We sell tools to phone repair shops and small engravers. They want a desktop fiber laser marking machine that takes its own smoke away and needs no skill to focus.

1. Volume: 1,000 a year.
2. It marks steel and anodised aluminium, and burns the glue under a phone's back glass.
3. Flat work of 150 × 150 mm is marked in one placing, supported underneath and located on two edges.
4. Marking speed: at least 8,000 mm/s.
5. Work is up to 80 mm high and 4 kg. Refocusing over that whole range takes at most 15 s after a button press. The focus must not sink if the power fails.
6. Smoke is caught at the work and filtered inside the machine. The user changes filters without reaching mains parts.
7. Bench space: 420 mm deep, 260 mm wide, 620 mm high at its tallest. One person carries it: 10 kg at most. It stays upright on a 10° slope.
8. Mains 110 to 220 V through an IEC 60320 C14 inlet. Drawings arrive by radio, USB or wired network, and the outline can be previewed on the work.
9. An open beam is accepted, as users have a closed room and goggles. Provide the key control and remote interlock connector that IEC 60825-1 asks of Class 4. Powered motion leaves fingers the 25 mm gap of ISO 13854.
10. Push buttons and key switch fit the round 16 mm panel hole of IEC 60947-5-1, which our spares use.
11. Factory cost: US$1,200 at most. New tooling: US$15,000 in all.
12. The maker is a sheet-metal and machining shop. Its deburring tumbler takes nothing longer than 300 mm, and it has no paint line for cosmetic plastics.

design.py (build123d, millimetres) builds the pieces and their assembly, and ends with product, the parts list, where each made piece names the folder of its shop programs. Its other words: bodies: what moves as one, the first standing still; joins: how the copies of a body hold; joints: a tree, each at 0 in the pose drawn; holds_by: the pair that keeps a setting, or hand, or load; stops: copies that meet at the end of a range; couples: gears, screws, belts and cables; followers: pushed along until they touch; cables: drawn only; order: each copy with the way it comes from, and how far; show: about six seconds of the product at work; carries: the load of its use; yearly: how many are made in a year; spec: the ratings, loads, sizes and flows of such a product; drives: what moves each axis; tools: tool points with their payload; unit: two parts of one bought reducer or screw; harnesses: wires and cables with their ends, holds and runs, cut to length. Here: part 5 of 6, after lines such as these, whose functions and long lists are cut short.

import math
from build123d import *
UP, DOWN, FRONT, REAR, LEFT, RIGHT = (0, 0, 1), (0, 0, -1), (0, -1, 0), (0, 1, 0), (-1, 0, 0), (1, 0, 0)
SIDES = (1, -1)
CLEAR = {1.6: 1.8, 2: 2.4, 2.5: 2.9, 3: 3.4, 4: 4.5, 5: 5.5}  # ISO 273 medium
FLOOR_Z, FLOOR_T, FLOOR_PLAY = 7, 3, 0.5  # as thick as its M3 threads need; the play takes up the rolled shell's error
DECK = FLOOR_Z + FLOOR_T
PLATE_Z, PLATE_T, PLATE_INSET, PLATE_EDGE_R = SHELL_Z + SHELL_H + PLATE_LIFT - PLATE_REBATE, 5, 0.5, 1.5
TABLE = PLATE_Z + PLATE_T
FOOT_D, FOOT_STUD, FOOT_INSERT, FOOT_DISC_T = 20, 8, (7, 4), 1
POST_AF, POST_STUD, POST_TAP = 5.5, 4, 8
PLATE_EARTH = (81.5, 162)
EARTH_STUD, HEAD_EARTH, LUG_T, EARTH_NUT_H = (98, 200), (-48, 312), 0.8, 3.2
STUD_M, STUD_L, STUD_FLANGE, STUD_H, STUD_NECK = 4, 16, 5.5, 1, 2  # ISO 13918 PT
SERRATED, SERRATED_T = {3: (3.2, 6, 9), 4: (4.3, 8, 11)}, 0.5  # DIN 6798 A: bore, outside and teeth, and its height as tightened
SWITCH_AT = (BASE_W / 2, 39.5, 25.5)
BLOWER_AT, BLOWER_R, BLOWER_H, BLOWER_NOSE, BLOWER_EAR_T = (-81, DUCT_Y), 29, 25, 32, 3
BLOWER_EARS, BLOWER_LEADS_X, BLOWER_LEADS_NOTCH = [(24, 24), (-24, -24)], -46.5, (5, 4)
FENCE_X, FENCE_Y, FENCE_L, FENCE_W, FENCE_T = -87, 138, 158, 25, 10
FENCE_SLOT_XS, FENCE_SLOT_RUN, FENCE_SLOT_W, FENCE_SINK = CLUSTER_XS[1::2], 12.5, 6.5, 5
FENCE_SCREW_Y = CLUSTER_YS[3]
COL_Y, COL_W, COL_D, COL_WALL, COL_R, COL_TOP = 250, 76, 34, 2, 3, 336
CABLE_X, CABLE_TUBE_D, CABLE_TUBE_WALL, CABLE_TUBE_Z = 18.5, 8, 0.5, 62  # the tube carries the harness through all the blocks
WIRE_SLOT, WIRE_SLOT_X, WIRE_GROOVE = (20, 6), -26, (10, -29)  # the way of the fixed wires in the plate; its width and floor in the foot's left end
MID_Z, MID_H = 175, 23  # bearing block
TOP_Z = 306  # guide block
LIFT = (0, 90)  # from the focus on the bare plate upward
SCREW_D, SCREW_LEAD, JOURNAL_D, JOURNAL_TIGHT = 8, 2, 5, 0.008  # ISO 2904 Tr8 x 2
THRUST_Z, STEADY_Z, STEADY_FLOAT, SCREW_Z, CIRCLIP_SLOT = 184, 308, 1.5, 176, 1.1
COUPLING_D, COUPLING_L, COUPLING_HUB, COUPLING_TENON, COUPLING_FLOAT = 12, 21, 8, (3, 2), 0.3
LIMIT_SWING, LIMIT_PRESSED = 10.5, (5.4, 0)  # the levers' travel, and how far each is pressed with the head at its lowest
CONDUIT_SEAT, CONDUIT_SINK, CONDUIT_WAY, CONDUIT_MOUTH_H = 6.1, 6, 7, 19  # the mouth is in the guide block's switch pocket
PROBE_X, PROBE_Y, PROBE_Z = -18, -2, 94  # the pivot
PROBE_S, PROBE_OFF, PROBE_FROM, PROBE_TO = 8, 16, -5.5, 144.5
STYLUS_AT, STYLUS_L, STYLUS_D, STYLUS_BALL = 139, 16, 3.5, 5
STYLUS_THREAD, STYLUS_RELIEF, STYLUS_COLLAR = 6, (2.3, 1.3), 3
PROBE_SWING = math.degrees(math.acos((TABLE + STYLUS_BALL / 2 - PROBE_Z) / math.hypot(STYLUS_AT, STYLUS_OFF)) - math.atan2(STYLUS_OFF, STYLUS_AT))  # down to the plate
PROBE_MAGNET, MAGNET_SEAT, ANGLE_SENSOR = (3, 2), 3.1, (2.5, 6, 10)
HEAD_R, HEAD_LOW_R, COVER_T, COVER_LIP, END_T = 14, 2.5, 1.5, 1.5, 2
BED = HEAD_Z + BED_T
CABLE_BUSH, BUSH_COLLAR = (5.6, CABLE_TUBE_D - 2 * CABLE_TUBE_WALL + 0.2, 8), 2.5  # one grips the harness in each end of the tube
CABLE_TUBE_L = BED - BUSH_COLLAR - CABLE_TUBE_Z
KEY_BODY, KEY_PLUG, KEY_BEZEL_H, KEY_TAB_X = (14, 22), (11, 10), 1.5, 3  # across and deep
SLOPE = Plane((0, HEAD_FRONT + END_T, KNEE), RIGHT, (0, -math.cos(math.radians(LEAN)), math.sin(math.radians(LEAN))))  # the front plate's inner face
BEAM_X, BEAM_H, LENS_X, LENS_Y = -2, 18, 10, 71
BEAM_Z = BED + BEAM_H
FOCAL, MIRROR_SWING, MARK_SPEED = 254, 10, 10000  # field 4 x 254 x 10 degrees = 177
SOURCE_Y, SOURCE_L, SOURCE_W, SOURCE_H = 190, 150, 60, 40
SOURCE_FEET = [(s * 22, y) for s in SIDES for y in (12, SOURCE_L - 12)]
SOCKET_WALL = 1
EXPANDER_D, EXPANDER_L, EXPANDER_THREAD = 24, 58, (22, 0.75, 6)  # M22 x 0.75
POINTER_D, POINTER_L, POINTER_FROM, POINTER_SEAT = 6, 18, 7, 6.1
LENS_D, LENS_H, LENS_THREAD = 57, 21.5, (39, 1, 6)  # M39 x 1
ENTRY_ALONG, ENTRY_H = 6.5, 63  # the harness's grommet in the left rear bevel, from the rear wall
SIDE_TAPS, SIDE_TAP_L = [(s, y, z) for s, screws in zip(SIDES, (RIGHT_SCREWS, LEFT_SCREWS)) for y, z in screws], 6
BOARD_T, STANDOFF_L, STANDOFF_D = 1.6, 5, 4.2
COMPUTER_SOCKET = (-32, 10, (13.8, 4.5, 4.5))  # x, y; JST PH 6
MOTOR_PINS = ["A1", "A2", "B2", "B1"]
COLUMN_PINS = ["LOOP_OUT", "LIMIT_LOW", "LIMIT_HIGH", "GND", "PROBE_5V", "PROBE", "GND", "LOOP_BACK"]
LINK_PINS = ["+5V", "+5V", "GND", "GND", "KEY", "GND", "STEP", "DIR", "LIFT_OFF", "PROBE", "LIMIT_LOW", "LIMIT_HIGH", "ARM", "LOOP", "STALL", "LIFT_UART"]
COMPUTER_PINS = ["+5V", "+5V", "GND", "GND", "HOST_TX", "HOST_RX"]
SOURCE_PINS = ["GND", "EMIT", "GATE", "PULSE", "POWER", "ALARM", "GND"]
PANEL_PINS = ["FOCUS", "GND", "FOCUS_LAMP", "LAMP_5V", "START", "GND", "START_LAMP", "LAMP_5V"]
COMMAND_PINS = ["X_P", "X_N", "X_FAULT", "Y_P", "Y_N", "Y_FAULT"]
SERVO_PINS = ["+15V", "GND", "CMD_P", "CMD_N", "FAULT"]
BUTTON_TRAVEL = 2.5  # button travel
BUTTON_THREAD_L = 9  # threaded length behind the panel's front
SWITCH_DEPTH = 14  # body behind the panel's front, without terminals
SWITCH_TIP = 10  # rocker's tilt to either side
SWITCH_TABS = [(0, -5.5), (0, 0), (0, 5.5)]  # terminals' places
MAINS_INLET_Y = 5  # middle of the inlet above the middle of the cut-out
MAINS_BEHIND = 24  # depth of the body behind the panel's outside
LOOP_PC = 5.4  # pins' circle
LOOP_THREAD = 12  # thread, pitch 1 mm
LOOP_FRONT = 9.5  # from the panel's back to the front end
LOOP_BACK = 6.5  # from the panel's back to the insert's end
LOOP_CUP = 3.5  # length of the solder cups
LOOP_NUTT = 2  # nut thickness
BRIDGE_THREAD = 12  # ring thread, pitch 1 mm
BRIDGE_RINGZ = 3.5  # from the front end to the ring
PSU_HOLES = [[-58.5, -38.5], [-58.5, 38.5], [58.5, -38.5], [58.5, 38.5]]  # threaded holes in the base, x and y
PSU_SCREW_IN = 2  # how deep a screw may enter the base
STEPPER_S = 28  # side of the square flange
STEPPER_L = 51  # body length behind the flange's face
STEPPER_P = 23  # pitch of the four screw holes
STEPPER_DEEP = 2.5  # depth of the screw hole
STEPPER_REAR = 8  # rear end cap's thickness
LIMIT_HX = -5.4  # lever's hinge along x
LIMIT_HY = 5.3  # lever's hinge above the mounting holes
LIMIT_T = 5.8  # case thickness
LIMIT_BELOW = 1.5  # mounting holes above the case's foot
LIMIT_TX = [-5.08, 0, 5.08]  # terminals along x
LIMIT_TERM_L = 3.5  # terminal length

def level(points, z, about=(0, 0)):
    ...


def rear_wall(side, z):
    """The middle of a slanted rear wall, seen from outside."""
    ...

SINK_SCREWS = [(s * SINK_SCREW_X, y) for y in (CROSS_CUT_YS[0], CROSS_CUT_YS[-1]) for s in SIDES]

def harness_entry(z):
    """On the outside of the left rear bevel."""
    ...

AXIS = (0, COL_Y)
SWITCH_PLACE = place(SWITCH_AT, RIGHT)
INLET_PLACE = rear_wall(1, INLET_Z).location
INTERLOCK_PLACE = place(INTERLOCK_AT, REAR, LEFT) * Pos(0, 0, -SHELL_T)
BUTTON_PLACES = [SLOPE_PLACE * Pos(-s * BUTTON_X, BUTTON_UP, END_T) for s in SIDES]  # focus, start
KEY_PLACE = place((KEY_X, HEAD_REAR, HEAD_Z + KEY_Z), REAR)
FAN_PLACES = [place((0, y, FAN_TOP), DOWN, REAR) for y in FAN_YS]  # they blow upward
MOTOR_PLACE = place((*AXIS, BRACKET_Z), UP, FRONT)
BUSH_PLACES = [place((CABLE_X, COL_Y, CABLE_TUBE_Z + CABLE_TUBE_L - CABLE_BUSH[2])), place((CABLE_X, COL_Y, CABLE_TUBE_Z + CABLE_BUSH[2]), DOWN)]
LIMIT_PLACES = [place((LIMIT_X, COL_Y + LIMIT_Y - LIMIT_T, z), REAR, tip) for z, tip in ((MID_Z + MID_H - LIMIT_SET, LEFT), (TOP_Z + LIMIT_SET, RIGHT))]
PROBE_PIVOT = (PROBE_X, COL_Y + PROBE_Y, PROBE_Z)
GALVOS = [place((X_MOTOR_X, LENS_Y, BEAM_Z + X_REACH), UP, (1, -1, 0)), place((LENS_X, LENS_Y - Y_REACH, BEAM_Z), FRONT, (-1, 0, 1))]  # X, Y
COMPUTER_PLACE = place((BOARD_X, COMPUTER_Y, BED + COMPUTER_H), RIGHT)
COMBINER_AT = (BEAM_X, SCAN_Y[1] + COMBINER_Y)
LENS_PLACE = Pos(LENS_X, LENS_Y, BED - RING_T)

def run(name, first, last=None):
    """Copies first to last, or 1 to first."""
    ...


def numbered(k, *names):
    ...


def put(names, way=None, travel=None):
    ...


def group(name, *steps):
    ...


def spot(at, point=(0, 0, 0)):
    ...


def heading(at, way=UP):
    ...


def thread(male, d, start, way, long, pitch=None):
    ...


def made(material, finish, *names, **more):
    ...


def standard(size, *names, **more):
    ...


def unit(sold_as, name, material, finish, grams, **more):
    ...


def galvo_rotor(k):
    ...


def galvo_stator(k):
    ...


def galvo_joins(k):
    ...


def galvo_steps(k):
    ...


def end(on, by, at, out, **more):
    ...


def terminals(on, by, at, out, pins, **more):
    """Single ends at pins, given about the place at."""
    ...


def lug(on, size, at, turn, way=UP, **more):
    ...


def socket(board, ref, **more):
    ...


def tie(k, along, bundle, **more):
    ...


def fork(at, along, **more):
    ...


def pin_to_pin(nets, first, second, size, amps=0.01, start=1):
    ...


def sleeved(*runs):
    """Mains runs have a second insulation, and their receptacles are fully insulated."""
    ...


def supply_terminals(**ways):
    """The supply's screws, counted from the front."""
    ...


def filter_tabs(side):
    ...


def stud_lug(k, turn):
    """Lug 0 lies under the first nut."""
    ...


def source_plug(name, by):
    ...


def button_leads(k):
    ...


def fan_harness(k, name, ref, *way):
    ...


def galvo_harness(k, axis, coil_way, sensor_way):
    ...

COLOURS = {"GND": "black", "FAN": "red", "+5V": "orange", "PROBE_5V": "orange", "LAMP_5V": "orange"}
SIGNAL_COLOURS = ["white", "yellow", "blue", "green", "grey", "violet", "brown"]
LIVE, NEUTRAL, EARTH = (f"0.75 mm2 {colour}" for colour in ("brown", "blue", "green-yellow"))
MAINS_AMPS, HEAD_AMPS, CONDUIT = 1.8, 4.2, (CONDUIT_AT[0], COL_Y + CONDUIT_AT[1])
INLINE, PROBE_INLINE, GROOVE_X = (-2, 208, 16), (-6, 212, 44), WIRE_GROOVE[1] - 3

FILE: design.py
BASE_HARNESSES = [
    {
        "name": "Inlet", "after": "Tie mount-4",
        "ends": {
            "inlet": terminals("Mains inlet-1", "spade 6.3", INLET_PLACE * Pos(0, MAINS_INLET_Y, -MAINS_BEHIND), DOWN, {"L": (-7, -2, 0), "N": (7, -2, 0), "PE": (0, 2, 0)}),
            "filter": filter_tabs(1), "stud": stud_lug(0, 270),
        },
        "holds": {"t13": tie(13, FRONT, 6), "y": fork((84, 176, 19), FRONT)},
        "runs": [*sleeved(["inlet", 48, "t13", 15, "y"], ["y", 42, "filter"]), ["y", 45, (97, 168, 16), "stud"]],
        "wires": [["L", "inlet.L", "filter.L", LIVE, MAINS_AMPS], ["N", "inlet.N", "filter.N", NEUTRAL, MAINS_AMPS], ["PE", "inlet.PE", "stud.1", EARTH]],
    },
    {
        "name": "Switch", "after": "Tie mount-4",
        "ends": {
            "filter": filter_tabs(-1), "supply": supply_terminals(L=0, N=1),
            "switch": terminals("Main switch-1", "spade 4.8", SWITCH_PLACE, DOWN, {name: (*tab, -SWITCH_DEPTH) for name, tab in zip(("line", "load", "lamp"), SWITCH_TABS)}),
        },
        "holds": {"y": fork((73, 43, 26), (-0.3, -1, 0))},
        "runs": sleeved(["filter", 36, "y"], ["y", 17, "switch"], ["y", 27, "supply"]),
        "wires": [["L_FILTERED", "filter.L", "switch.line", LIVE, MAINS_AMPS], ["L_SWITCHED", "switch.load", "supply.L", LIVE, MAINS_AMPS],
                  ["N_FILTERED", "filter.N", "supply.N", NEUTRAL, MAINS_AMPS], ["N_FILTERED", "supply.N", "switch.lamp", NEUTRAL, 0.01]],
    },
    {
        "name": "Supply", "after": "Earth nut-1",
        "ends": {
            "supply": supply_terminals(PE=2, minus=3, blower_minus=4, plus=5, blower_plus=6), "stud": stud_lug(1, 180), "bond": stud_lug(2, 150),
            "blower": end("Blower case-1", "lead", spot(Pos(*BLOWER_AT, DECK) * Rot(0, 0, 30), (BLOWER_R, 0, 2.5)), (1, 0.6, 0), row=UP, pitch=1.7),
            "interlock": terminals("Interlock socket pins-1", "solder", INTERLOCK_PLACE, DOWN, {pin: (s * LOOP_PC / 2, 0, -LOOP_BACK - LOOP_CUP) for pin, s in zip("12", SIDES)}),
            "column": {"by": "Mini-Fit 2x3", "at": INLINE, "out": RIGHT, "row": REAR, "mates": "Column.supply"},
        },
        "holds": {"t1": tie(1, REAR, 6), "t2": tie(2, REAR, 6), "y": fork((68, 182, 16), REAR), "t3": tie(3, LEFT, 6), "split": fork((31, 201, 16), LEFT), "t4": tie(4, LEFT, 2.6), "t12": tie(12, REAR, 2.4)},
        "runs": [["supply", 55, "t1", 62, "t2", 23, "y"], ["y", 30, "stud"], ["y", 42, "bond"], ["y", 36, "t3", 14, "split"], ["split", 24, "column"],
                 ["split", 62, "t4", 55, (BLOWER_LEADS_X, 182, 12), "blower"], ["split", 34, "t12", 36, "interlock"]],
        "wires": [["+24V", "supply.plus", "column.1", "AWG20 silicone red", HEAD_AMPS], ["GND", "supply.minus", "column.2", "AWG20 silicone black", HEAD_AMPS],
                  ["PE", "supply.PE", "stud.1", EARTH], ["PE", "bond.1", "column.3", EARTH], ["GND>PE", "supply.blower_minus", "bond.1", EARTH],
                  ["+24V", "supply.blower_plus", "blower.1", "AWG22 silicone red", 0.2], ["GND", "supply.blower_minus", "blower.2", "AWG22 silicone black", 0.2],
                  ["LOOP_OUT", "column.4", "interlock.1", "AWG24 white", 0.01], ["LOOP_BACK", "column.6", "interlock.2", "AWG24 yellow", 0.01]],
    },
    {
        "name": "Plate earth", "after": "Earth nut-1", "ends": {"stud": stud_lug(3, 290), "plate": lug("Work plate-1", 3, (*PLATE_EARTH, PLATE_Z - SERRATED_T), 0, DOWN)},
        "runs": [["stud", 110, (104, 160, 16), (104, 146, 32), (106, 156, 44), "plate"]], "wires": [["PE", "stud.1", "plate.1", EARTH]],
    },
]

PROBE_HARNESS = {
    "name": "Probe", "after": "Probe sensor-1",
    "ends": {
        "sensor": end("Probe sensor-1", "lead", (WIRE_GROOVE[1] - ANGLE_SENSOR[0] / 2, PROBE_PIVOT[1], PROBE_Z - ANGLE_SENSOR[2] / 2), DOWN, row=REAR, pitch=1.2),
        "column": {"by": "JST SM 3", "at": PROBE_INLINE, "out": LEFT, "row": REAR, "mates": "Column.probe", "fitted_in_place": True, "after": "Tie mount-14"},
    },
    "runs": [{"via": ["sensor", 95, (GROOVE_X, COL_Y - 1.5, 50), (-34, 232, 44), (-32, 215, 44), "column"], "cover": "sleeve"}], "wires": pin_to_pin(COLUMN_PINS[4:7], "column", "sensor", "AWG28 silicone"),
}

COLUMN_HARNESS = {
    "name": "Column", "after": "Cable tube-1",
    "ends": {
        "supply": {"by": "Mini-Fit 2x3", "at": INLINE, "out": LEFT, "row": REAR, "mates": "Supply.column", "after": "@stand"},
        "probe": {"by": "JST SM 3", "at": PROBE_INLINE, "out": RIGHT, "row": REAR, "mates": "Probe.column", "after": "Tie mount-14"},
        "motor": end("Lift motor caps-1", "lead", spot(MOTOR_PLACE, (0, 2 - STEPPER_S / 2, 0.6 * STEPPER_REAR - STEPPER_L)), LEFT, row=REAR, pitch=1.2),
        **{name: terminals(f"Limit switch terminals-{k + 1}", "solder", LIMIT_PLACES[k] * Pos(0, -LIMIT_BELOW - LIMIT_TERM_L, LIMIT_T / 2), FRONT, {"COM": (LIMIT_TX[0], 0, 0), "NC": (LIMIT_TX[2], 0, 0)}) for k, name in enumerate(("low", "high"))},
        **{name: socket("Power board-1", ref, fitted_in_place=True, after="Source screw-4") for name, ref in (("in", "J1"), ("drive", "J2"), ("inputs", "J3"))},
        "bed": lug("Optical bed-1", 3, (*HEAD_EARTH, BED + SERRATED_T), 270, fitted_in_place=True, after="Lock washer-6"),
    },
    "holds": {
        "limits": fork((CONDUIT[0], COL_Y, 163), DOWN), "t6": tie(6, DOWN, 2), "foot": fork((-27, COL_Y, 105), LEFT),
        "t14": tie(14, RIGHT, 4, after="Tie mount-14"), "base": fork((11, 198, 43), LEFT), "t5": tie(5, LEFT, 6, after="Tie mount-5"),
        **{name: {"by": f"Cable bush-{k + 1}", "at": spot(BUSH_PLACES[k], (0, 0, CABLE_BUSH[2] / 2)), "along": UP, "after": f"Cable bush-{k + 1}"} for k, name in enumerate(("top", "bottom"))},
        "t7": tie(7, REAR, 6, after="Tie mount-7"), "head": fork((-44, 281, 376), (0, 1, 0.3)),
    },
    "runs": [
        {"via": ["high", 183, (-15.5, 240.5, 324), (CONDUIT[0], 246, TOP_Z + CONDUIT_MOUTH_H), (*CONDUIT, 322), (*CONDUIT, MID_Z), "limits"], "in": "Switch conduit-1"},
        ["low", 26, (-15.5, 241, 173), "limits"], ["limits", 40, "t6", 27, "foot"], ["motor", 15, "foot"],
        {"via": ["foot", 98, (-33, COL_Y + 2, 99), (GROOVE_X, COL_Y + 1, 50), (-28, 230, 44), "t14", 66, (20, 224, 44), (27, 208, 44), "base"], "cover": "sleeve"}, ["probe", 30, (22, 206, 43), "base"],
        ["supply", 100, (-28, 210, 16), (-24, 222, 24), (4, 220, 30), (22, 206, 34), "base"], ["base", 22, "t5"],
        {"via": ["t5", 225, (-50, 197, 36), (-68, 212, 26), (-50, 234, 22), (-5, 246, 26), (CABLE_X, COL_Y, 50), "bottom"], "cover": "braid"},
        {"via": ["bottom", CABLE_TUBE_L - CABLE_BUSH[2] + 0.1, *[(CABLE_X, COL_Y, z) for z in range(100, 340, 30)], "top"], "cover": "braid", "dressed": True},  # inside the cable tube
        {"via": ["top", 88, (8, COL_Y, 375), (-28, COL_Y, 373), (-41, 255, 374), "t7"], "cover": "braid"}, ["t7", 16, "head"],
        ["head", 24, "bed"], ["head", 60, (-44, 286, 386), "in"], ["head", 72, (-44, 290, 392), "drive"], ["head", 88, (-44, 292, 400), "inputs"],
    ],
    "wires": [
        ["+24V>VIN", "supply.1", "in.1", "AWG20 silicone red", HEAD_AMPS], ["GND", "supply.2", "in.2", "AWG20 silicone black", HEAD_AMPS], ["PE", "supply.3", "bed.1", "AWG22 silicone green-yellow"],
        *pin_to_pin(MOTOR_PINS, "drive", "motor", "AWG26 silicone", 0.67), *pin_to_pin(COLUMN_PINS[4:7], "inputs", "probe", "AWG28 silicone", start=5),
        ["LIMIT_LOW", "inputs.2", "low.NC", "AWG28 silicone grey", 0.01], ["LIMIT_HIGH", "inputs.3", "high.NC", "AWG28 silicone violet", 0.01],
        ["GND", "inputs.4", "low.COM", "AWG28 silicone black", 0.01], ["GND", "low.COM", "high.COM", "AWG28 silicone black", 0.01],
        ["LOOP_OUT", "supply.4", "inputs.1", "AWG26 silicone white", 0.01], ["LOOP_BACK", "supply.6", "inputs.8", "AWG26 silicone yellow", 0.01],
    ],
}

HEAD_HARNESSES = [
    fan_harness(1, "Front fan", "J6", 52), fan_harness(2, "Rear fan", "J5", 108, (-42, 280, 447), (-43, 232, 447)),
    {
        "name": "Source supply", "after": "Power board-1", "ends": {"board": socket("Power board-1", "J7"), "source": source_plug("supply", "JST VH 2")},
        "runs": [["board", 68, (-35, 146, 392), (-22, 156, 400), "source"]], "wires": [["ARMED", "board.1", "source.1", "AWG20 red", 2.5], ["GND", "board.2", "source.2", "AWG20 black", 2.5]],
    },
    {
        "name": "Source control", "after": "Power board-1", "ends": {"board": socket("Controller board-1", "J2"), "source": source_plug("control", "JST PH 7")},
        "runs": [["board", 65, (32, 150, 396), (21, 158, 402), "source"]], "wires": pin_to_pin(SOURCE_PINS, "board", "source", "AWG26"),
    },
    {
        "name": "Link", "after": "Power board-1", "ends": {"power": socket("Power board-1", "J9"), "control": socket("Controller board-1", "J1")},
        "runs": [{"via": ["power", 118, (-29, 140, 412), (25, 142, 412), "control"], "cover": "ties"}], "wires": pin_to_pin(LINK_PINS, "power", "control", "AWG26", {"+5V": 0.8, "GND": 0.55}),
    },
    {
        "name": "Computer", "after": "Power board-1",
        "ends": {"board": socket("Controller board-1", "J6"), "computer": end("Computer-1", "JST PH 6", spot(COMPUTER_PLACE, (*COMPUTER_SOCKET[:2], BOARD_T + COMPUTER_SOCKET[2][2] + SOCKET_WALL)), RIGHT, row=DOWN)},
        "runs": [["board", 38, "computer"]], "wires": pin_to_pin(COMPUTER_PINS, "board", "computer", "AWG26", {"+5V": 0.6, "GND": 0.6}),
    },
    {
        "name": "Key", "after": "Lid screw-4",
        "ends": {"board": socket("Power board-1", "J4"), "key": terminals("Key switch-1", "spade 2.8", KEY_PLACE, DOWN, {pin: (s * KEY_TAB_X, 0, -KEY_BODY[1]) for pin, s in zip("12", SIDES)})},
        "holds": {"t8": tie(8, REAR, 2.6)},
        "runs": [["board", 96, (-44, 240, 440), (-41, 252, 415), (-39, 262, 394), "t8", 122, (-41, 303, 400), (-44, 324, 420), (-46, 333, 405), (-45, 304, 395), (-39, 303, 381), "key"]],
        "wires": [["+24V", "board.1", "key.1", "AWG22 red", 2.5], ["KEYED", "board.2", "key.2", "AWG22 yellow", 2.5]],
    },
]

SCANNER_HARNESSES = [
    *galvo_harness(1, "X", [60], [38]), *galvo_harness(2, "Y", [75, (-12, 38, 404), (-22, 62, 408)], [60]),
    {
        "name": "Scanner", "after": "Source screw-4",
        "ends": {
            "power": socket("Power board-1", "J8"), "commands": socket("Controller board-1", "J4"), "switch": socket("Controller board-1", "J5"),
            "pointer": end("Red pointer-1", "lead", (BEAM_X - POINTER_FROM - POINTER_L, COMBINER_AT[1], BEAM_Z), LEFT, row=REAR, pitch=1.4),
            **{axis: socket(f"Servo board-{k + 1}", "J1", keyed="by length", fitted_in_place=True) for k, axis in enumerate("xy")},
        },
        "holds": {"board": fork((34, 174, 446), FRONT), "outside": fork((-42, 118, 431), FRONT), "t9": tie(9, RIGHT, 3.8), "inside": fork((-2, 91, 432), RIGHT)},
        "runs": [
            {"via": ["commands", 56, (39, 204, 448), "board"], "cover": "twisted"}, ["switch", 42, "board"], {"via": ["board", 105, (0, 144, 436), "outside"], "cover": "braid"},
            ["power", 60, (-45, 140, 405), "outside"], ["pointer", 60, (-44, 120, 400), "outside"],
            ["outside", 52, *[spot(harness_entry(BED + ENTRY_H), (0, 0, z)) for z in (5, -6)], "t9"], ["t9", 13, "inside"],
            ["inside", 64, (18, 85, 436), (22, 60, 436), "x"], ["inside", 76, (4, 82, 438), (-20, 58, 436), "y"],
        ],
        "wires": [
            *[[net, f"power.{pin + k}", f"{axis}.{n + 1}", f"AWG26 {COLOURS.get(net, 'red')}", 0.6] for k, axis in enumerate("xy") for n, (net, pin) in enumerate(((f"{axis.upper()}_15V>+15V", 1), ("GND", 3)))],
            *[[f"{net}>{SERVO_PINS[2 + k % 3]}", f"commands.{k + 1}", f"{'xy'[k // 3]}.{3 + k % 3}", f"AWG28 {SIGNAL_COLOURS[k]}", 0.01] for k, net in enumerate(COMMAND_PINS)],
            *pin_to_pin(["LAMP_5V", "POINTER"], "switch", "pointer", "AWG28", 0.02),
        ],
    },
    {
        "name": "Panel", "after": "Front screw-2",
        "ends": {"board": socket("Controller board-1", "J3"), **{name: button_leads(k + 1) for k, name in enumerate(("focus", "start"))}},
        "holds": {"y": fork((0, 10, 438), UP), "t10": tie(10, REAR, 2.7), "t11": tie(11, REAR, 2.7)},
        "runs": [["focus", 40, (-18, 10, 426), (-4, 10, 427), "y"], ["start", 40, (18, 10, 426), (4, 10, 427), "y"], ["y", 26, (0, 14, 448), "t10", 65, "t11", 116, (40, 154, 448), (42, 178, 444), "board"]],
        "wires": [*pin_to_pin(PANEL_PINS[:4], "board", "focus", "AWG28"), *pin_to_pin(PANEL_PINS[4:], "board", "start", "AWG28", start=5)],
    },
]

MIRRORS = ["X mirror-1", "Y mirror-1"]
GREY, DARK, BLACK, PALE = "#77787b anodised aluminium", "#4b4c51 anodised aluminium", "#222326 anodised aluminium", "#d2d3e2 paint"
FOOT = "rubber foot 20 x 7 with female thread M4"
ROCKER = "lit round rocker switch, hole 20, 230 V lamp, 10 A 250 V"
INTERLOCK_SOCKET = "GX aviation connector, 12 mm panel socket, 2 pins, 125 V, 5 A"
INTERLOCK_PLUG = "GX aviation plug GX12-2, 2 contacts, 5 mm cable, 125 V, 5 A"
MAINS_FILTER = "mains line filter 250 V 3 A, chassis mount, 6.3 mm tabs"
SUPPLY = "enclosed power supply 24 V 150 W, 6.5 A, 159 x 97 x 30"
BLOWER = "radial blower fan 60 x 60 x 25, brushless motor, 24 V 5 W, 250 Pa"
STEPPER = "NEMA stepper motor 11, 28 x 51, D-cut shaft 5, 0.12 N m"
COUPLING = "Oldham shaft coupling 5 x 5, 12 x 21, 0.2 N m"
LEAD_SCREW = "lead screw Tr8 x 2, 137.5 long, journals 5, one with a flat, with flanged brass nut"
LIMIT = "subminiature microswitch with lever, 13 x 6, 3 A, PCB"
BUTTON = "short-body panel push button 16 mm, momentary, flush, 0.1 A, lit 5 V, with leads"
KEY_SWITCH = "key switch 16 mm, off-on, 24 V 3 A"
FAN = "axial fan 60 x 60 x 10, brushless motor, 24 V 1.5 W, 22 m3/h"
EXPANDER = "beam expander 6x, 1064 nm, M22 x 0.75"
FIELD_LENS = "F-theta lens 1064 nm, f 254, field 175 x 175, M39 x 1"
FENCE_PLAY = FENCE_SLOT_RUN / 2 + (CLEAR[3] - 3) / 2
FENCE_RANGE = [FENCE_SCREW_Y - FENCE_Y - FENCE_W / 2 + s * FENCE_PLAY for s in (-1, 1)]

product = {
    "name": "Desktop laser marker with motor focus and fume base",
    "yearly": 1000,
    "pieces": {
        **made("steel DC01", PALE, "Base shell", "Base floor", "Filter hatch"),
        **made("aluminium 6061-T6", "#626366 anodised aluminium", "Work plate"),
        **made("aluminium 6061-T6", GREY, "Fence bar", "Fence arm", "Optical bed", "Guide block"),
        **made("ABS V0", "black plastic", "Fume duct"),
        **made("foam", "black foam", "Duct gasket", "Lid gasket"),
        **made("aluminium 6063-T6", DARK, "Column"),
        **made("aluminium 6061-T6", "aluminium", "Column foot", "Motor bracket", "Bearing block", "Carriage"),
        **made("hardened shaft steel", "blackened steel", "Guide rod"),
        **made("aluminium 6063-T6", BLACK, "Cable tube", "Scanner housing"),
        **made("aluminium 6061-T6", DARK, "Probe arm", threads=[thread(False, 3, (0, -PROBE_OFF, STYLUS_AT), FRONT, PROBE_S)]),
        **made("acetal (POM)", "black plastic", "Stylus", threads=[thread(True, 3, (0, 0, 0), DOWN, STYLUS_THREAD)]),
        **made("aluminium 5052-H32", GREY, "Head cover", "Cover rib", "Rear plate"),
        **made("aluminium 5052-H32", DARK, "Front plate"),
        **made("aluminium 5052-H32", "aluminium", "Right side plate", "Left side plate"),
        **made("aluminium 5052-H32", BLACK, "Scanner lid"),
        **made("aluminium 6063-T6", "aluminium", "Heat sink", "Switch conduit"),
        **made("aluminium 6061-T6", BLACK, "Beam tube", "Lens ring", "Scanner block", "Motor cap", "Galvo clamp"),
        **made("aluminium 6061-T6", "black paint", "Galvo bell"),
        **made("FR4", "green", "Controller board", "Power board", "Servo board", "Sensor board"),
        **made("free-cutting steel 11SMnPb30", "nickel", "Galvo housing"),
        **made("PBT-GF30", "black plastic", "Galvo bobbin"),
        **made("copper winding", "copper", "Galvo coil"),
        **made("magnet NdFeB", "nickel", "Galvo magnet"),
        **made("stainless steel 304", "stainless steel", "Galvo stop", "Beam shield", "Key lock plate"),
        **made("aluminium 5052-H32", "white paint", "Galvo vane"),
        **made("ABS", "black plastic", "Sensor baffle"),
        **made("stainless steel 303", "stainless steel", "Galvo sleeve", "Galvo output shaft", "Galvo rear shaft", "Probe spindle"),
        **made("aluminium 6061-T6", "aluminium", "Mirror holder"),

        # The screws of lift, probe, galvanometers, optics, fans and blower go in with medium thread lock.
        **standard("ISO7380 M2.5x5", "Computer screw"),
        **standard("ISO7380 M3x4", "Line filter screw"),
        **standard("ISO7380 M3x5", "Board screw", "Hatch screw", "Supply screw"),
        **standard("ISO7380 M3x6", "Earth screw", "Rear screw"),
        **standard("ISO7380 M3x6", "Blower screw", "Duct screw", "Block screw", "Side plate screw", "Front screw", finish="stainless steel"),
        **standard("ISO7380 M3x8", "Post screw", "Housing screw", "Motor cap screw"),
        **standard("ISO7380 M3x10", "Nut screw"),
        **standard("ISO7380 M3x10", "Spacer screw"),
        **standard("ISO7380 M3x30", "Fence arm screw"),
        **standard("ISO7380 M3x35", "Fan screw", finish="blackened steel"),
        **standard("ISO7380 M4x6", "Bracket screw", finish="stainless steel"),
        **standard("ISO7380 M4x10", "Column foot screw", finish="stainless steel"),
        **standard("ISO7380 M4x12", "Source screw"),
        **standard("ISO7380 M5x16", "Column bolt"),
        **standard("ISO4762 M1.6x3", "Vane screw"),
        **standard("ISO4762 M1.6x4", "Stop screw", "Sensor screw"),
        **standard("ISO4762 M1.6x10", "Limit screw"),
        **standard("ISO4762 M2.5x8", "Motor screw"),
        **standard("ISO4762 M3x10", "Fence screw", finish="blackened steel"),
        **standard("ISO4762 M3x12", "Sink screw"),
        **standard("ISO4762 M3x16", "Clamp screw"),
        **standard("ISO4762 M3x25", "Probe screw", finish="blackened steel"),
        **standard("ISO10642 M2.5x8", "Lid screw", finish="blackened steel"),
        **standard("ISO10642 M3x8", "Lens ring screw"),
        **standard("ISO10642 M4x12", "Rod screw"),
        **standard("ISO10642 M4x16", "Scanner screw"),
        **standard("ISO4026 M3x3", "Coupling screw"),
        **standard("ISO4026 M3x5", "Optics screw"),
        **standard("ISO4026 M3x8", "Striker"),
        **standard("ISO2338 1.5x4", "Bobbin pin"),
        **standard("ISO2338 3x6", "Bell pin"),
        **standard("ISO4032 M4", "Earth nut"),
        **standard("ISO10511 M4", "Earth lock nut"),
        **standard("STUD M4x8", "Foot stud"),
        **standard("STANDOFF M2.5x5", "Computer standoff"),
        **standard("STANDOFF M3x5", "Board standoff"),
        **standard("STANDOFF M3x12", "Filter post"),
        **standard("ORING 5.5x1", "Friction ring"),
        **standard("BEARING 625", "Thrust bearing inner", "Thrust bearing outer"),
        **standard("BEARING 685", "Top bearing inner", "Top bearing outer"),
        **standard("BEARING 683", "Galvo bearing inner", "Galvo bearing outer"),

        **unit("serrated lock washer M3, DIN 6798 A, 3.2 x 6", "Lock washer", "spring steel", "zinc steel", 0.07),
        **unit("serrated lock washer M4, DIN 6798 A, 4.3 x 8", "Earth washer", "spring steel", "zinc steel", 0.13),
        **unit("weld stud M4 x 16, ISO 13918 PT, steel 4.8, copper plated", "Earth stud", "mild steel S235", "copper plated steel", 1.35, threads=[thread(True, STUD_M, (0, 0, STUD_NECK), UP, STUD_L - STUD_NECK)]),
        **unit("slotted spring pin ISO 8752 3 x 14, heavy duty, 6.32 kN", "Rod pin", "spring steel", "oiled spring steel", 0.46),
        **unit("diametrically magnetised sensor magnet 3 x 2, NdFeB", "Probe magnet", "magnet NdFeB", "nickel", 0.1),
        **unit("self-adhesive foam ring 18 x 25 x 3", "Beam seal", "foam", "black foam", 0.1),
        **unit("self-adhesive polyester pull tape 15 x 0.2, 125 long", "Filter strap", "PET", "white plastic", 0.5, flexible=True),
        **unit("hardened dowel pin 1 m6 x 10, steel, ISO 8734", "Stop pin", "hardened steel, 60 HRC", "ground steel", 0.06),
        **unit("polyurethane sleeve 1 x 2, 2 long, 95 Shore A", "Stop bumper", "polyurethane rubber", "black rubber", 0.006),
        **unit(FOOT, "Foot", "rubber", "black rubber", 2),
        **unit("self-adhesive rubber bumper 12.7 x 3.5", "Side rest", "polyurethane rubber", "black rubber", 0.4),
        **unit(FOOT, "Foot insert", "zinc steel", "zinc steel", 3, threads=[thread(False, 4, (0, 0, FLOOR_Z), DOWN, FOOT_INSERT[1])]),
        **unit("male-female hexagon standoff M3 x 40 + 4, 5.5 across flats, steel", "Base post", "steel", "blackened steel", 8, threads=[thread(True, 3, (0, 0, PLATE_Z - DECK), UP, POST_STUD), thread(False, 3, (0, 0, 0), UP, POST_TAP)]),
        **unit("female-female hexagon standoff M3 x 40, 5.5 across flats, steel", "Corner post", "steel", "blackened steel", 7.3, threads=[thread(False, 3, (0, 0, z), way, POST_TAP) for z, way in ((0, UP), (PLATE_Z - DECK, DOWN))]),
        **unit("IEC appliance inlet C14, 10 A, with fuse, snap-in, 1.5 mm panel", "Mains inlet", "pa6", "black plastic", 17),
        **unit(ROCKER, "Main switch", "pa6", "black plastic", 4.6),
        **unit(ROCKER, "Main switch rocker", "pc", "red plastic", 1.6),
        **unit(INTERLOCK_SOCKET, "Interlock socket", "zinc alloy, nickel plated", "nickel", 5.2, threads=[thread(True, LOOP_THREAD, (0, 0, 0), UP, LOOP_FRONT, 1)]),
        **unit(INTERLOCK_SOCKET, "Interlock socket insert", "phenolic", "black plastic", 0.6),
        **unit(INTERLOCK_SOCKET, "Interlock socket pins", "brass, silver plated", "brass", 0.2),
        **unit(INTERLOCK_SOCKET, "Interlock socket nut", "brass, nickel plated", "nickel", 1, threads=[thread(False, LOOP_THREAD, (0, 0, 2), UP, LOOP_NUTT, 1)]),
        **unit(INTERLOCK_PLUG, "Interlock plug", "zinc alloy, nickel plated", "nickel", 7.9),
        **unit(INTERLOCK_PLUG, "Interlock plug ring", "zinc alloy, nickel plated", "nickel", 3.6, threads=[thread(False, BRIDGE_THREAD, (0, 0, BRIDGE_RINGZ), UP, 6.6, 1)]),
        **unit(INTERLOCK_PLUG, "Interlock plug insert", "phenolic", "black plastic", 0.6),
        **unit(INTERLOCK_PLUG, "Interlock plug contacts", "brass, silver plated", "brass", 0.24),
        **unit("jumper wire 0.8 x 7, tinned copper", "Interlock link", "copper", "tin-plated", 0.03),
        **unit(SUPPLY, "Power supply", "aluminium", "aluminium", 480, threads=[thread(False, 3, p, UP, PSU_SCREW_IN) for p in level(PSU_HOLES, 0)]),
        **unit(SUPPLY, "Terminal cover", "pc", "clear", 2),
        **unit(MAINS_FILTER, "Line filter", "steel", "nickel", 45),
        **unit(MAINS_FILTER, "Line filter insulator", "pbt", "black plastic", 14),
        **unit(MAINS_FILTER, "Line filter pole", "brass", "tin-plated", 3),
        **unit("self-adhesive cable tie mount 12.5 x 12.5, nylon", "Tie mount", "pa6", "white plastic", 0.3),
        **unit("self-adhesive thermal gap pad 32 x 12 x 3.5, silicone, 3 W/mK", "Gap pad", "silicone", "grey rubber", 3.7),
        **unit("slit rubber cable bush 7.2 x 5.6 x 8, with flared collar 8 x 2.5", "Cable bush", "rubber", "black rubber", 0.2),
        **unit("rubber grommet for a 6 mm hole, 6 x 4, 2 mm panel", "Scanner grommet", "rubber", "black rubber", 0.24),
        **unit("rubber grommet, blind, for a 6 mm hole, 6 x 4, 2 mm panel", "Grease plug", "rubber", "black rubber", 0.25),
        **unit("wiper sealing ring G 8 x 12 x 3, NBR", "Rod wiper", "rubber NBR", "black rubber", 0.4),
        **unit(BLOWER, "Blower case", "pbt", "black plastic", 36),
        **unit(BLOWER, "Blower wheel", "pbt", "dark grey plastic", 18),
        **unit("particle filter mat 100 x 65 x 10", "Particle mat", "felt", "white felt", 7),
        **unit("activated carbon honeycomb filter 100 x 65 x 18", "Carbon filter", "activated carbon", "black", 50),
        **unit("wrapped composite bush 8 x 10 x 8", "Guide bush", "mild steel strip with sintered bronze and PTFE lining", "bronze", 1.7),
        **unit("bore circlip DIN 472 16 x 1, groove 16.8 x 1.1", "Circlip", "spring steel", "blackened spring steel", 0.609),
        **unit(STEPPER, "Lift motor caps", "die-cast aluminium", "aluminium", 19.2, threads=[thread(False, 2.5, (a * STEPPER_P / 2, b * STEPPER_P / 2, 0), DOWN, STEPPER_DEEP) for a in SIDES for b in SIDES]),
        **unit(STEPPER, "Lift motor stator", "laminated steel", "black paint", 177.3),
        **unit(STEPPER, "Lift motor shaft", "stainless steel 303", "ground steel", 3.5),
        **unit(COUPLING, "Coupling hub", "aluminium", "aluminium", 2, threads=[
            thread(False, 3, Vector(way) * JOURNAL_D / 2 + (0, 0, (COUPLING_L - COUPLING_HUB) / 2), way, (COUPLING_D - JOURNAL_D) / 2) for way in (FRONT, LEFT)]),
        **unit(COUPLING, "Coupling disc", "acetal (POM)", "black plastic", 0.5),
        **unit(LEAD_SCREW, "Lead screw", "stainless steel 304", "stainless steel", 41),
        **unit(LEAD_SCREW, "Lead nut", "brass", "brass", 12),
        **unit(LIMIT, "Limit switch", "pbt", "black plastic", 0.45),
        **unit(LIMIT, "Limit switch lever", "stainless steel 301", "stainless steel", 0.1),
        **unit(LIMIT, "Limit switch terminals", "brass", "silver-plated", 0.066),
        **unit("magnetic angle sensor module 10 x 6, 14 bit, 5 V 0.06 W", "Probe sensor", "pbt", "black plastic", 0.4),
        **unit(BUTTON, "Push button", "stainless steel 304", "stainless steel", 9, threads=[thread(True, 16, (0, 0, 0), DOWN, BUTTON_THREAD_L, 1)]),
        **unit(BUTTON, "Push button cap", "stainless steel 304", "stainless steel", 2.3),
        **unit(BUTTON, "Push button nut", "nickel brass", "nickel", 2.4, threads=[thread(False, 16, (0, 0, -END_T), DOWN, 3, 1)]),
        **unit(KEY_SWITCH, "Key switch", "zinc", "black paint", 18, threads=[thread(True, 16, (0, 0, 0), DOWN, BUTTON_THREAD_L, 1)]),
        **unit(KEY_SWITCH, "Key switch plug", "zinc", "black paint", 6),
        **unit(KEY_SWITCH, "Key switch nut", "nickel brass", "nickel", 2.4, threads=[thread(False, 16, (0, 0, -END_T), DOWN, 3, 1)]),
        **unit("pulsed laser source module 1064 nm, 6 W optical, 24 V 60 W, sealed, 150 x 60 x 40", "Laser source", "aluminium", "aluminium", 780, threads=[
            thread(False, EXPANDER_THREAD[0], (BEAM_X, 0, BEAM_H), REAR, EXPANDER_THREAD[2] + 1, EXPANDER_THREAD[1]),
            *[thread(False, 4, p, UP, 10) for p in level(SOURCE_FEET, 0)], *[thread(False, 3, p, DOWN, 5.5) for p in level(SINK_SCREWS, SOURCE_H)],
            *[thread(False, 3, (s * SOURCE_W / 2, y - SOURCE_Y, z), (-s, 0, 0), SIDE_TAP_L) for s, y, z in SIDE_TAPS]]),
        **unit("aluminium round spacer M3 x 4, plain, outside 6", "Side spacer", "aluminium", "aluminium", 0.22),
        **unit(FAN, "Fan frame", "pbt, glass-filled", "black plastic", 16),
        **unit(FAN, "Fan rotor", "pbt, glass-filled, on a steel ring magnet", "dark grey plastic", 11),
        **unit("single-board computer 85 x 56 with radio, 4 USB-A, RJ45, 5 V 6 W", "Computer", "FR4", "dark grey plastic", 45),
        **unit(EXPANDER, "Beam expander", "aluminium", BLACK, 48, threads=[thread(True, EXPANDER_THREAD[0], (0, 0, 0), DOWN, EXPANDER_THREAD[2], EXPANDER_THREAD[1])]),
        **unit(EXPANDER, "Beam expander glass", "glass", "clear", 2),
        **unit("beam combiner plate 16 x 14 x 3, passes 1064 nm, reflects 650 nm", "Beam combiner", "glass", "clear", 1.5),
        **unit("red laser pointer module 6 x 18, 650 nm, 5 V 0.1 W", "Red pointer", "brass", "brass", 3),
        **unit(FIELD_LENS, "Field lens", "aluminium", BLACK, 19, threads=[thread(True, LENS_THREAD[0], (0, 0, 0), UP, LENS_THREAD[2], LENS_THREAD[1])]),
        **unit(FIELD_LENS, "Field lens glass", "glass", "clear", 85),
        **unit("wave spring washer for bearing 683, 6.6 x 5 x 0.1, 4 N", "Preload washer", "spring steel", "blackened steel", 0.02),
        **unit("scan mirror 12 x 12 x 1.2, coated fused silica, 1064 nm", "X mirror", "glass", "chrome", 0.35),
        **unit("scan mirror 12.5 x 20 x 1.2, coated fused silica, 1064 nm", "Y mirror", "glass", "chrome", 0.63),
    },
    "bodies": {
        "frame": ["Base floor-1"],
        "head": [
            *numbered(1, "Optical bed", "Carriage", "Lead nut", "Cable tube", "Head cover", "Front plate", "Rear plate", "Key switch", "Key lock plate", "Key switch nut",
                      "Laser source", "Heat sink", "Right side plate", "Left side plate", "Computer", "Controller board", "Power board", "Beam expander", "Beam expander glass",
                      "Beam tube", "Beam seal", "Beam combiner", "Red pointer", "Lens ring", "Field lens", "Field lens glass", "Scanner block", "Scanner housing", "Scanner lid", "Lid gasket", "Scanner grommet", "Motor cap"),
            *[c for name in ("Cover rib", "Push button", "Push button nut", "Fan frame", "Servo board", "Gap pad", "Galvo clamp", "Motor cap screw", "Cable bush", "Striker", "Optics screw") for c in run(name, 2)],
            *[c for name in ("Nut screw", "Guide rod", "Rod pin", "Rod screw", "Front screw", "Rear screw", "Source screw", "Sink screw", "Computer standoff",
                             "Computer screw", "Lens ring screw", "Clamp screw", "Housing screw", "Lid screw") for c in run(name, 4)],
            *run("Fan screw", 8), *run("Side plate screw", 4), *run("Side spacer", 3), *run("Spacer screw", 3), *run("Board standoff", 16), *run("Board screw", 16), *run("Scanner screw", 3),
            *run("Tie mount", 7, 11), "Lock washer-6", "Earth screw-2", *run("Side rest", 3, 4), *galvo_stator(1), *galvo_stator(2),
        ],
        "lift screw": [*numbered(1, "Lead screw", "Lift motor shaft", "Coupling disc", "Thrust bearing inner", "Top bearing inner"), *run("Coupling hub", 2), *run("Coupling screw", 2)],
        "x rotor": galvo_rotor(1),
        "y rotor": galvo_rotor(2),
        "front fan": ["Fan rotor-1"],
        "rear fan": ["Fan rotor-2"],
        "blower": ["Blower wheel-1"],
        "probe": [*numbered(1, "Probe arm", "Stylus", "Probe screw", "Probe spindle", "Probe magnet"), *run("Friction ring", 2)],
        "fence": numbered(1, "Fence bar", "Fence arm", "Fence arm screw"),
        "rocker": ["Main switch rocker-1"],
        "focus button": ["Push button cap-1"],
        "start button": ["Push button cap-2"],
        "key": ["Key switch plug-1"],
        "lower limit": ["Limit switch lever-1"],
        "upper limit": ["Limit switch lever-2"],
    },
    "joins": [
        ["Base shell-1", "Base floor-1", "weld"],  # TIG stitches from below, on a jig that sets the floor's height from the rim
        ["Earth stud-1", "Base floor-1", "weld"],  # on the bare sheet, and masked from the powder
        *[[c, "Head cover-1", "weld"] for c in run("Cover rib", 2)],  # TIG stitches inside
        *[[c, "Base floor-1", "press"] for c in run("Foot stud", 6)], ["Mains inlet-1", "Base shell-1", "snap"], ["Main switch-1", "Base shell-1", "snap"],
        ["Interlock socket insert-1", "Interlock socket-1", "crimp"],  # it comes fixed in its shell
        ["Interlock link-1", "Interlock plug contacts-1", "solder"],
        *[[c, on, "glue"] for c, on in zip(run("Side rest", 4), ["Base shell-1"] * 2 + ["Head cover-1"] * 2)],
        ["Fume duct-1", "Base floor-1", "glue"],  # a bead of silicone, which also seals round the blower's nose and leads
        ["Beam shield-1", "Fume duct-1", "glue"], ["Duct gasket-1", "Beam shield-1", "glue"], *[["Filter strap-1", c, "glue"] for c in numbered(1, "Carbon filter", "Particle mat")],
        *[[c, "Filter hatch-1", "press"] for c in run("Filter post", 4)],
        *[[c, "Bearing block-1", "press"] for c in run("Guide bush", 4)], *[[c, "Guide block-1", "press"] for c in run("Guide bush", 5, 8) + run("Rod wiper", 4)],
        ["Switch conduit-1", "Bearing block-1", "glue"], ["Grease plug-1", "Column-1", "snap"], ["Scanner grommet-1", "Scanner housing-1", "snap"],
        ["Thrust bearing inner-1", "Lead screw-1", "press"], ["Top bearing inner-1", "Lead screw-1", "press"],
        ["Thrust bearing outer-1", "Bearing block-1", "press"],  # a push fit in H7, held between shoulder and circlip
        ["Circlip-1", "Bearing block-1", "snap"],
        ["Cable tube-1", "Carriage-1", "glue"], *[[c, "Cable tube-1", "press"] for c in run("Cable bush", 2)], *[[c, "Carriage-1", "press"] for c in run("Rod pin", 4)],
        ["Probe magnet-1", "Probe spindle-1", "glue"], ["Probe sensor-1", "Column foot-1", "glue"], ["Beam seal-1", "Beam tube-1", "glue"],
        *[[c, "Scanner housing-1", "press"] for c in run("Board standoff", 8)],
        *[[c, "Right side plate-1", "press"] for c in run("Board standoff", 9, 12) + run("Computer standoff", 4)],
        *[[c, "Left side plate-1", "press"] for c in run("Board standoff", 13, 16)],
        *[[c, on, "glue"] for c, on in zip(run("Tie mount", 14), ["Base floor-1"] * 4 + numbered(1, "Work plate", "Lift motor stator", "Optical bed", "Laser source", "Scanner housing") + ["Scanner lid-1"] * 2 + ["Base floor-1"] * 2 + ["Work plate-1"])],
        *[[c, "Scanner housing-1", "glue"] for c in run("Gap pad", 2)], ["Lid gasket-1", "Scanner lid-1", "glue"],
        ["Beam combiner-1", "Beam tube-1", "glue"],  # black silicone, which also fills the rest of the slot against dust and stray light
        *galvo_joins(1), *galvo_joins(2),
    ],

    "joints": [
        {"name": "lift", "type": "slide", "on": "frame", "moves": "head", "at": [*AXIS, COL_TOP], "axis": UP, "range": LIFT},
        {"name": "lift screw", "type": "hinge", "on": "frame", "moves": "lift screw", "at": [*AXIS, THRUST_Z], "axis": DOWN},
        *[{"name": f"{n} scan", "type": "hinge", "on": "head", "moves": f"{n} rotor", "at": spot(at), "axis": heading(at), "range": [-MIRROR_SWING, MIRROR_SWING]} for n, at in zip("xy", GALVOS)],
        *[{"name": n, "type": "hinge", "on": "head", "moves": n, "at": spot(at), "axis": UP} for n, at in zip(("front fan", "rear fan"), FAN_PLACES)],
        {"name": "blower", "type": "hinge", "on": "frame", "moves": "blower", "at": [*BLOWER_AT, DECK], "axis": UP},
        {"name": "probe", "type": "hinge", "on": "frame", "moves": "probe", "at": PROBE_PIVOT, "axis": RIGHT, "range": [0, PROBE_SWING], "holds_by": ["Friction ring-1", "Column foot-1"]},
        {"name": "fence", "type": "slide", "on": "frame", "moves": "fence", "at": [FENCE_SLOT_XS[0], FENCE_SCREW_Y, TABLE], "axis": REAR, "range": FENCE_RANGE, "holds_by": ["Fence screw-1", "Fence bar-1"]},
        {"name": "main switch", "type": "hinge", "on": "frame", "moves": "rocker", "at": SWITCH_AT, "axis": heading(SWITCH_PLACE, LEFT), "range": [0, 2 * SWITCH_TIP], "holds_by": ["Main switch-1", "Main switch rocker-1"]},
        *[{"name": n, "type": "slide", "on": "head", "moves": n, "at": spot(at), "axis": heading(at, DOWN), "range": [0, BUTTON_TRAVEL]} for n, at in zip(("focus button", "start button"), BUTTON_PLACES)],
        {"name": "key", "type": "hinge", "on": "head", "moves": "key", "at": spot(KEY_PLACE), "axis": FRONT, "range": [0, 90], "holds_by": ["Key switch-1", "Key switch plug-1"]},
        *[{"name": n, "type": "hinge", "on": "frame", "moves": n, "at": spot(at, (LIMIT_HX, LIMIT_HY, LIMIT_T / 2)), "axis": heading(at, DOWN), "range": [-pressed, LIMIT_SWING - pressed]}
          for n, at, pressed in zip(("lower limit", "upper limit"), LIMIT_PLACES, LIMIT_PRESSED)],
    ],
    "stops": [
        {"joint": "probe", "at": PROBE_SWING, "between": ["Stylus-1", "Work plate-1"]},
        *[{"joint": "fence", "at": end, "between": ["Fence bar-1", "Fence screw-1"]} for end in FENCE_RANGE],
    ],
    "couples": [{"follows": "lift screw", "drive": "lift", "ratio": 360 / SCREW_LEAD, "between": ["Lead screw-1", "Lead nut-1"], "unit": True}],
    "followers": [{"joint": n, "between": numbered(k, "Limit switch lever", "Striker"), "toward": -1} for k, n in ((1, "lower limit"), (2, "upper limit"))],
    "drives": [
        # 0.08 N m running and 0.12 N m holding on a lead of 2, at an efficiency of 0.4; the screw locks itself
        {"joint": "lift", "by": ["Lift motor caps-1", "Lift motor shaft-1"], "rated": 100, "peak": 150, "speed": 10, "brake": False},
        # 0.0024 N m an ampere, 0.5 A without end and 3 A at the peak; the beam turns twice as far as the mirror
        *[{"joint": f"{n} scan", "by": numbered(k, "Galvo housing", "Galvo magnet"), "rated": 0.0012, "peak": 0.007, "speed": round(math.degrees(MARK_SPEED / FOCAL / 2), -1), "brake": False} for k, n in ((1, "x"), (2, "y"))],
        *[{"joint": n, "by": numbered(k, "Fan frame", "Fan rotor"), "rated": 0.0015, "peak": 0.003, "speed": 24000, "brake": False} for k, n in ((1, "front fan"), (2, "rear fan"))],
        {"joint": "blower", "by": ["Blower case-1", "Blower wheel-1"], "rated": 0.006, "peak": 0.012, "speed": 27000, "brake": False},
    ],
    "tools": [{"on": "Field lens-1", "at": spot(LENS_PLACE, (0, 0, -LENS_H)), "payload_kg": 0}, {"on": "Work plate-1", "at": [LENS_X, LENS_Y, TABLE], "payload_kg": 5}],
    "carries": [{"on": ["Work plate-1"], "newtons": 50}],
    # Mains, 110 to 220 V, 1.8 A at most: inlet with a T2.5 A fuse, line filter (Inlet harness), main switch, which cuts every drive, and supply (Switch harness).
    # Earth: inlet to the stud in the tub; from there to supply, work plate (Plate earth harness) and head (Supply and Column harnesses).
    # 24 V 6.5 A from the supply, its 0 V earthed: blower 0.2 A (Supply harness); power board 4.2 A (Supply and Column harnesses). It limits at 9 A, which these wires bear.
    # Power board: 24 V 2.5 A through the key switch (Key harness) and the interlock's transistor and relay to the source (Source supply harness);
    #   10 mA that hold both on, out and back through the interlock plug (Column and Supply harnesses), latched by the Start button; 24 V 0.14 A to both fans (their leads);
    #   15 V 1.2 A to the servo boards (Scanner harness); 5 V 1.6 A to controller (Link harness) and computer (Computer harness);
    #   0.67 A a phase to the lift motor, and the inputs of limit switches and probe sensor (Column and Probe harnesses).
    # Controller board: gate and power of the source (Source control harness); servo commands and the red pointer (Scanner harness); both buttons and their lamps (Panel harness).
    # Each servo board: its galvanometer's coil and sensor board (X and Y coil and sensor harnesses).
    "harnesses": [*BASE_HARNESSES, PROBE_HARNESS, COLUMN_HARNESS, *HEAD_HARNESSES, *SCANNER_HARNESSES],
    "cables": [],
    "order": [
        put("Base floor-1"), put("Earth stud-1", UP, 20), put("Base shell-1", UP, 20), put(run("Foot stud", 6), UP, 55),
        *[put(numbered(k, "Foot", "Foot insert"), DOWN, 20) for k in range(1, 7)], put("Corner post-1", UP, 50), put("Post screw-6", DOWN, 20),
        put("Mains inlet-1", rear_wall(1, 0).z_dir, 45), put(numbered(1, "Main switch", "Main switch rocker"), RIGHT, 30),
        put(numbered(1, "Interlock socket", "Interlock socket insert", "Interlock socket pins"), FRONT, 20), put("Interlock socket nut-1", REAR, 15),
        put(numbered(1, "Power supply", "Terminal cover"), UP, 50), put(run("Lock washer", 4), DOWN, 15), put(run("Supply screw", 4), DOWN, 15),
        put(numbered(1, "Line filter", "Line filter insulator") + run("Line filter pole", 2), UP, 50), put(run("Line filter screw", 2), UP, 50),
        put(numbered(1, "Blower case", "Blower wheel"), UP, 50), put(run("Blower screw", 2), UP, 50), put("Earth washer-1", UP, 50),
        put(run("Tie mount", 4) + run("Tie mount", 12, 13), UP, 50), put("Earth nut-1", UP, 50), put("Earth lock nut-1", UP, 50),
        put("Fume duct-1", UP, 50), put(run("Duct screw", 3), UP, 50), put("Beam shield-1", UP, 10), put("Duct gasket-1", UP, 10),
        group("filters", put("Carbon filter-1"), put("Particle mat-1", UP, 10), put("Filter strap-1", DOWN, 30)), put("@filters", DOWN, 50),
        group("hatch", put("Filter hatch-1"), put(run("Filter post", 4), DOWN, 15)), put("@hatch", DOWN, 25), put(run("Hatch screw", 2), DOWN, 15),

        group("screw", put("Lead screw-1"), put(numbered(1, "Thrust bearing inner", "Thrust bearing outer"), DOWN, 25), put("Coupling hub-2", DOWN, 20), put("Coupling screw-2", FRONT, 10)),
        group("motor", put("Motor bracket-1"), put(numbered(1, "Lift motor caps", "Lift motor stator", "Lift motor shaft"), DOWN, 30), put(run("Motor screw", 4), UP, 25), put("Tie mount-6", LEFT, 30),
              put("Coupling hub-1", UP, 20), put("Coupling screw-1", FRONT, 20), put("Coupling disc-1", UP, 10)),
        group("carriage", put("Carriage-1"), put("Lead nut-1", DOWN, 20), put(run("Nut screw", 4), DOWN, 15), put("Striker-1", UP, 20), put("Striker-2", DOWN, 20)),
        group("top", put("Guide block-1"), put(run("Guide bush", 5, 8), UP, 18), put(run("Rod wiper", 4), UP, 10),
              put(numbered(2, "Limit switch", "Limit switch lever", "Limit switch terminals"), FRONT, 15), put(run("Limit screw", 3, 4), FRONT, 15)),
        group("lift", put("Bearing block-1"), put(run("Guide bush", 4), UP, 15), put("Switch conduit-1", UP, 15),
              put(numbered(1, "Limit switch", "Limit switch lever", "Limit switch terminals"), FRONT, 15), put(run("Limit screw", 2), FRONT, 15),
              put("@screw", UP, 45), put("Circlip-1", UP, 130), put("@carriage", UP, 115),
              put(numbered(1, "Top bearing inner", "Top bearing outer"), UP, 12),  # the screw's lower end stands on an anvil pin, through the bore of its hub
              put("@motor", DOWN, 25), put("@top", UP, 15), put(run("Guide rod", 4), UP, 240),
              put(run("Rod pin", 2), REAR, 18), put(run("Rod pin", 3, 4), FRONT, 18), put("Cable tube-1", UP, 280), put("Cable bush-1", UP, 15), put("Cable bush-2", DOWN, 15)),
        group("spindle", put("Probe spindle-1"), put("Probe magnet-1", LEFT, 5), put("Friction ring-2", LEFT, 8), put("Friction ring-1", LEFT, 8)),
        group("foot", put("Column foot-1"), put("@spindle", LEFT, 30), put("Probe sensor-1", LEFT, 12)),
        group("probe", put("Probe arm-1"), put("Stylus-1", FRONT, 12)),
        group("column", put("Column-1"), put("@lift", UP, 285), put("Grease plug-1", REAR, 10),
              put(run("Block screw", 4) + run("Bracket screw", 3), RIGHT, 12), put(run("Block screw", 5, 8) + run("Bracket screw", 4, 6), LEFT, 12),
              put("@foot", DOWN, 45), put(run("Column foot screw", 4), REAR, 15), put("@probe", FRONT, 20), put("Probe screw-1", FRONT, 30)),
        group("stand", put("Work plate-1"), put(run("Base post", 5), DOWN, 10), put("@column", UP, 10), put(run("Column bolt", 4), DOWN, 60), put(["Tie mount-5", "Tie mount-14"], DOWN, 50), put("Lock washer-5", DOWN, 50), put("Earth screw-1", DOWN, 50)),
        put("@stand", UP, 50), put(run("Post screw", 5), DOWN, 20),

        *galvo_steps(1), *galvo_steps(2),
        group("drivers", put("Scanner housing-1"), put(run("Board standoff", 4), RIGHT, 10), put(run("Board standoff", 5, 8), LEFT, 10),
              put("Scanner grommet-1", heading(harness_entry(0)), 10), put("Motor cap-1", FRONT, 10), {"put": run("Motor cap screw", 2), "path": [[0, 12, 0], [0, 0, 45]]},
              *[{"put": [c], "path": [way, [0, 0, 70]]} for c, way in (("Gap pad-1", [-10, 0, 0]), ("Gap pad-2", [10, 0, 0]), ("Tie mount-9", [0, -10, 0]))],
              {"put": ["Servo board-1"], "path": [[-10, 0, 0], [0, 0, 70]]}, {"put": run("Board screw", 4), "path": [[-18, 0, 0], [0, 0, 70]]},
              {"put": ["Servo board-2"], "path": [[10, 0, 0], [0, 0, 70]]}, {"put": run("Board screw", 5, 8), "path": [[18, 0, 0], [0, 0, 70]]}),
        group("beam tube", put("Beam tube-1"), put("Beam combiner-1", UP, 30), put("Red pointer-1", LEFT, 20), put("Optics screw-1", UP, 20), put("Beam seal-1", REAR, 15)),
        group("scanner", put("Scanner block-1"), put("@galvanometer 1", UP, 45), put("Galvo clamp-1", LEFT, 40), put(run("Clamp screw", 2), LEFT, 45),
              put("@galvanometer 2", FRONT, 50), put("Galvo clamp-2", UP, 55), put(run("Clamp screw", 3, 4), UP, 55),
              put("Lens ring-1", DOWN, 10), put(run("Lens ring screw", 4), DOWN, 18), put("@drivers", UP, 80), put(run("Housing screw", 4), REAR, 12),
              put("@beam tube", REAR, 18), put("Optics screw-2", UP, 55)),
        group("right plate", put("Right side plate-1"), put(run("Board standoff", 9, 12) + run("Computer standoff", 4), LEFT, 10)),
        group("left plate", put("Left side plate-1"), put(run("Board standoff", 13, 16), RIGHT, 10)),
        group("source", put("Laser source-1"), put(numbered(1, "Beam expander", "Beam expander glass"), FRONT, 15), put("Heat sink-1", UP, 10), put(run("Sink screw", 4), UP, 40),
              *[put(numbered(k, "Fan frame", "Fan rotor"), UP, 15) for k in (1, 2)], put(run("Fan screw", 8), UP, 40),
              put("@right plate", RIGHT, 10), put(run("Side plate screw", 4), RIGHT, 12),
              put("Tie mount-8", LEFT, 15), put(run("Side spacer", 3), LEFT, 15), put("@left plate", LEFT, 10), put(run("Spacer screw", 3), LEFT, 18),
              put("Controller board-1", RIGHT, 10), put(run("Board screw", 9, 12), RIGHT, 25), put("Computer-1", RIGHT, 25), put(run("Computer screw", 4), RIGHT, 25),
              put("Power board-1", LEFT, 10), put(run("Board screw", 13, 16), LEFT, 25)),
        group("lid", put("Scanner lid-1"), put("Lid gasket-1", DOWN, 10)),
        put("Optical bed-1", UP, 20), put(run("Rod screw", 4), UP, 18), put("Tie mount-7", UP, 10), put("Lock washer-6", UP, 10), put("Earth screw-2", UP, 10),
        put("@scanner", UP, 15), put(run("Scanner screw", 3), DOWN, 20), {"put": ["@source"], "path": [[0, 12, 0], [0, 0, 90]]}, put(run("Source screw", 4), DOWN, 20),
        put("@lid", UP, 10), put(run("Lid screw", 4), UP, 12), put(run("Tie mount", 10, 11), UP, 10),
        group("front", put("Front plate-1"), *[put(numbered(k, "Push button", "Push button cap"), SLOPE.z_dir, 20) for k in (1, 2)], put(run("Push button nut", 2), -SLOPE.z_dir, 20)),
        put("@front", FRONT, 30), put(run("Front screw", 2), FRONT, 12),
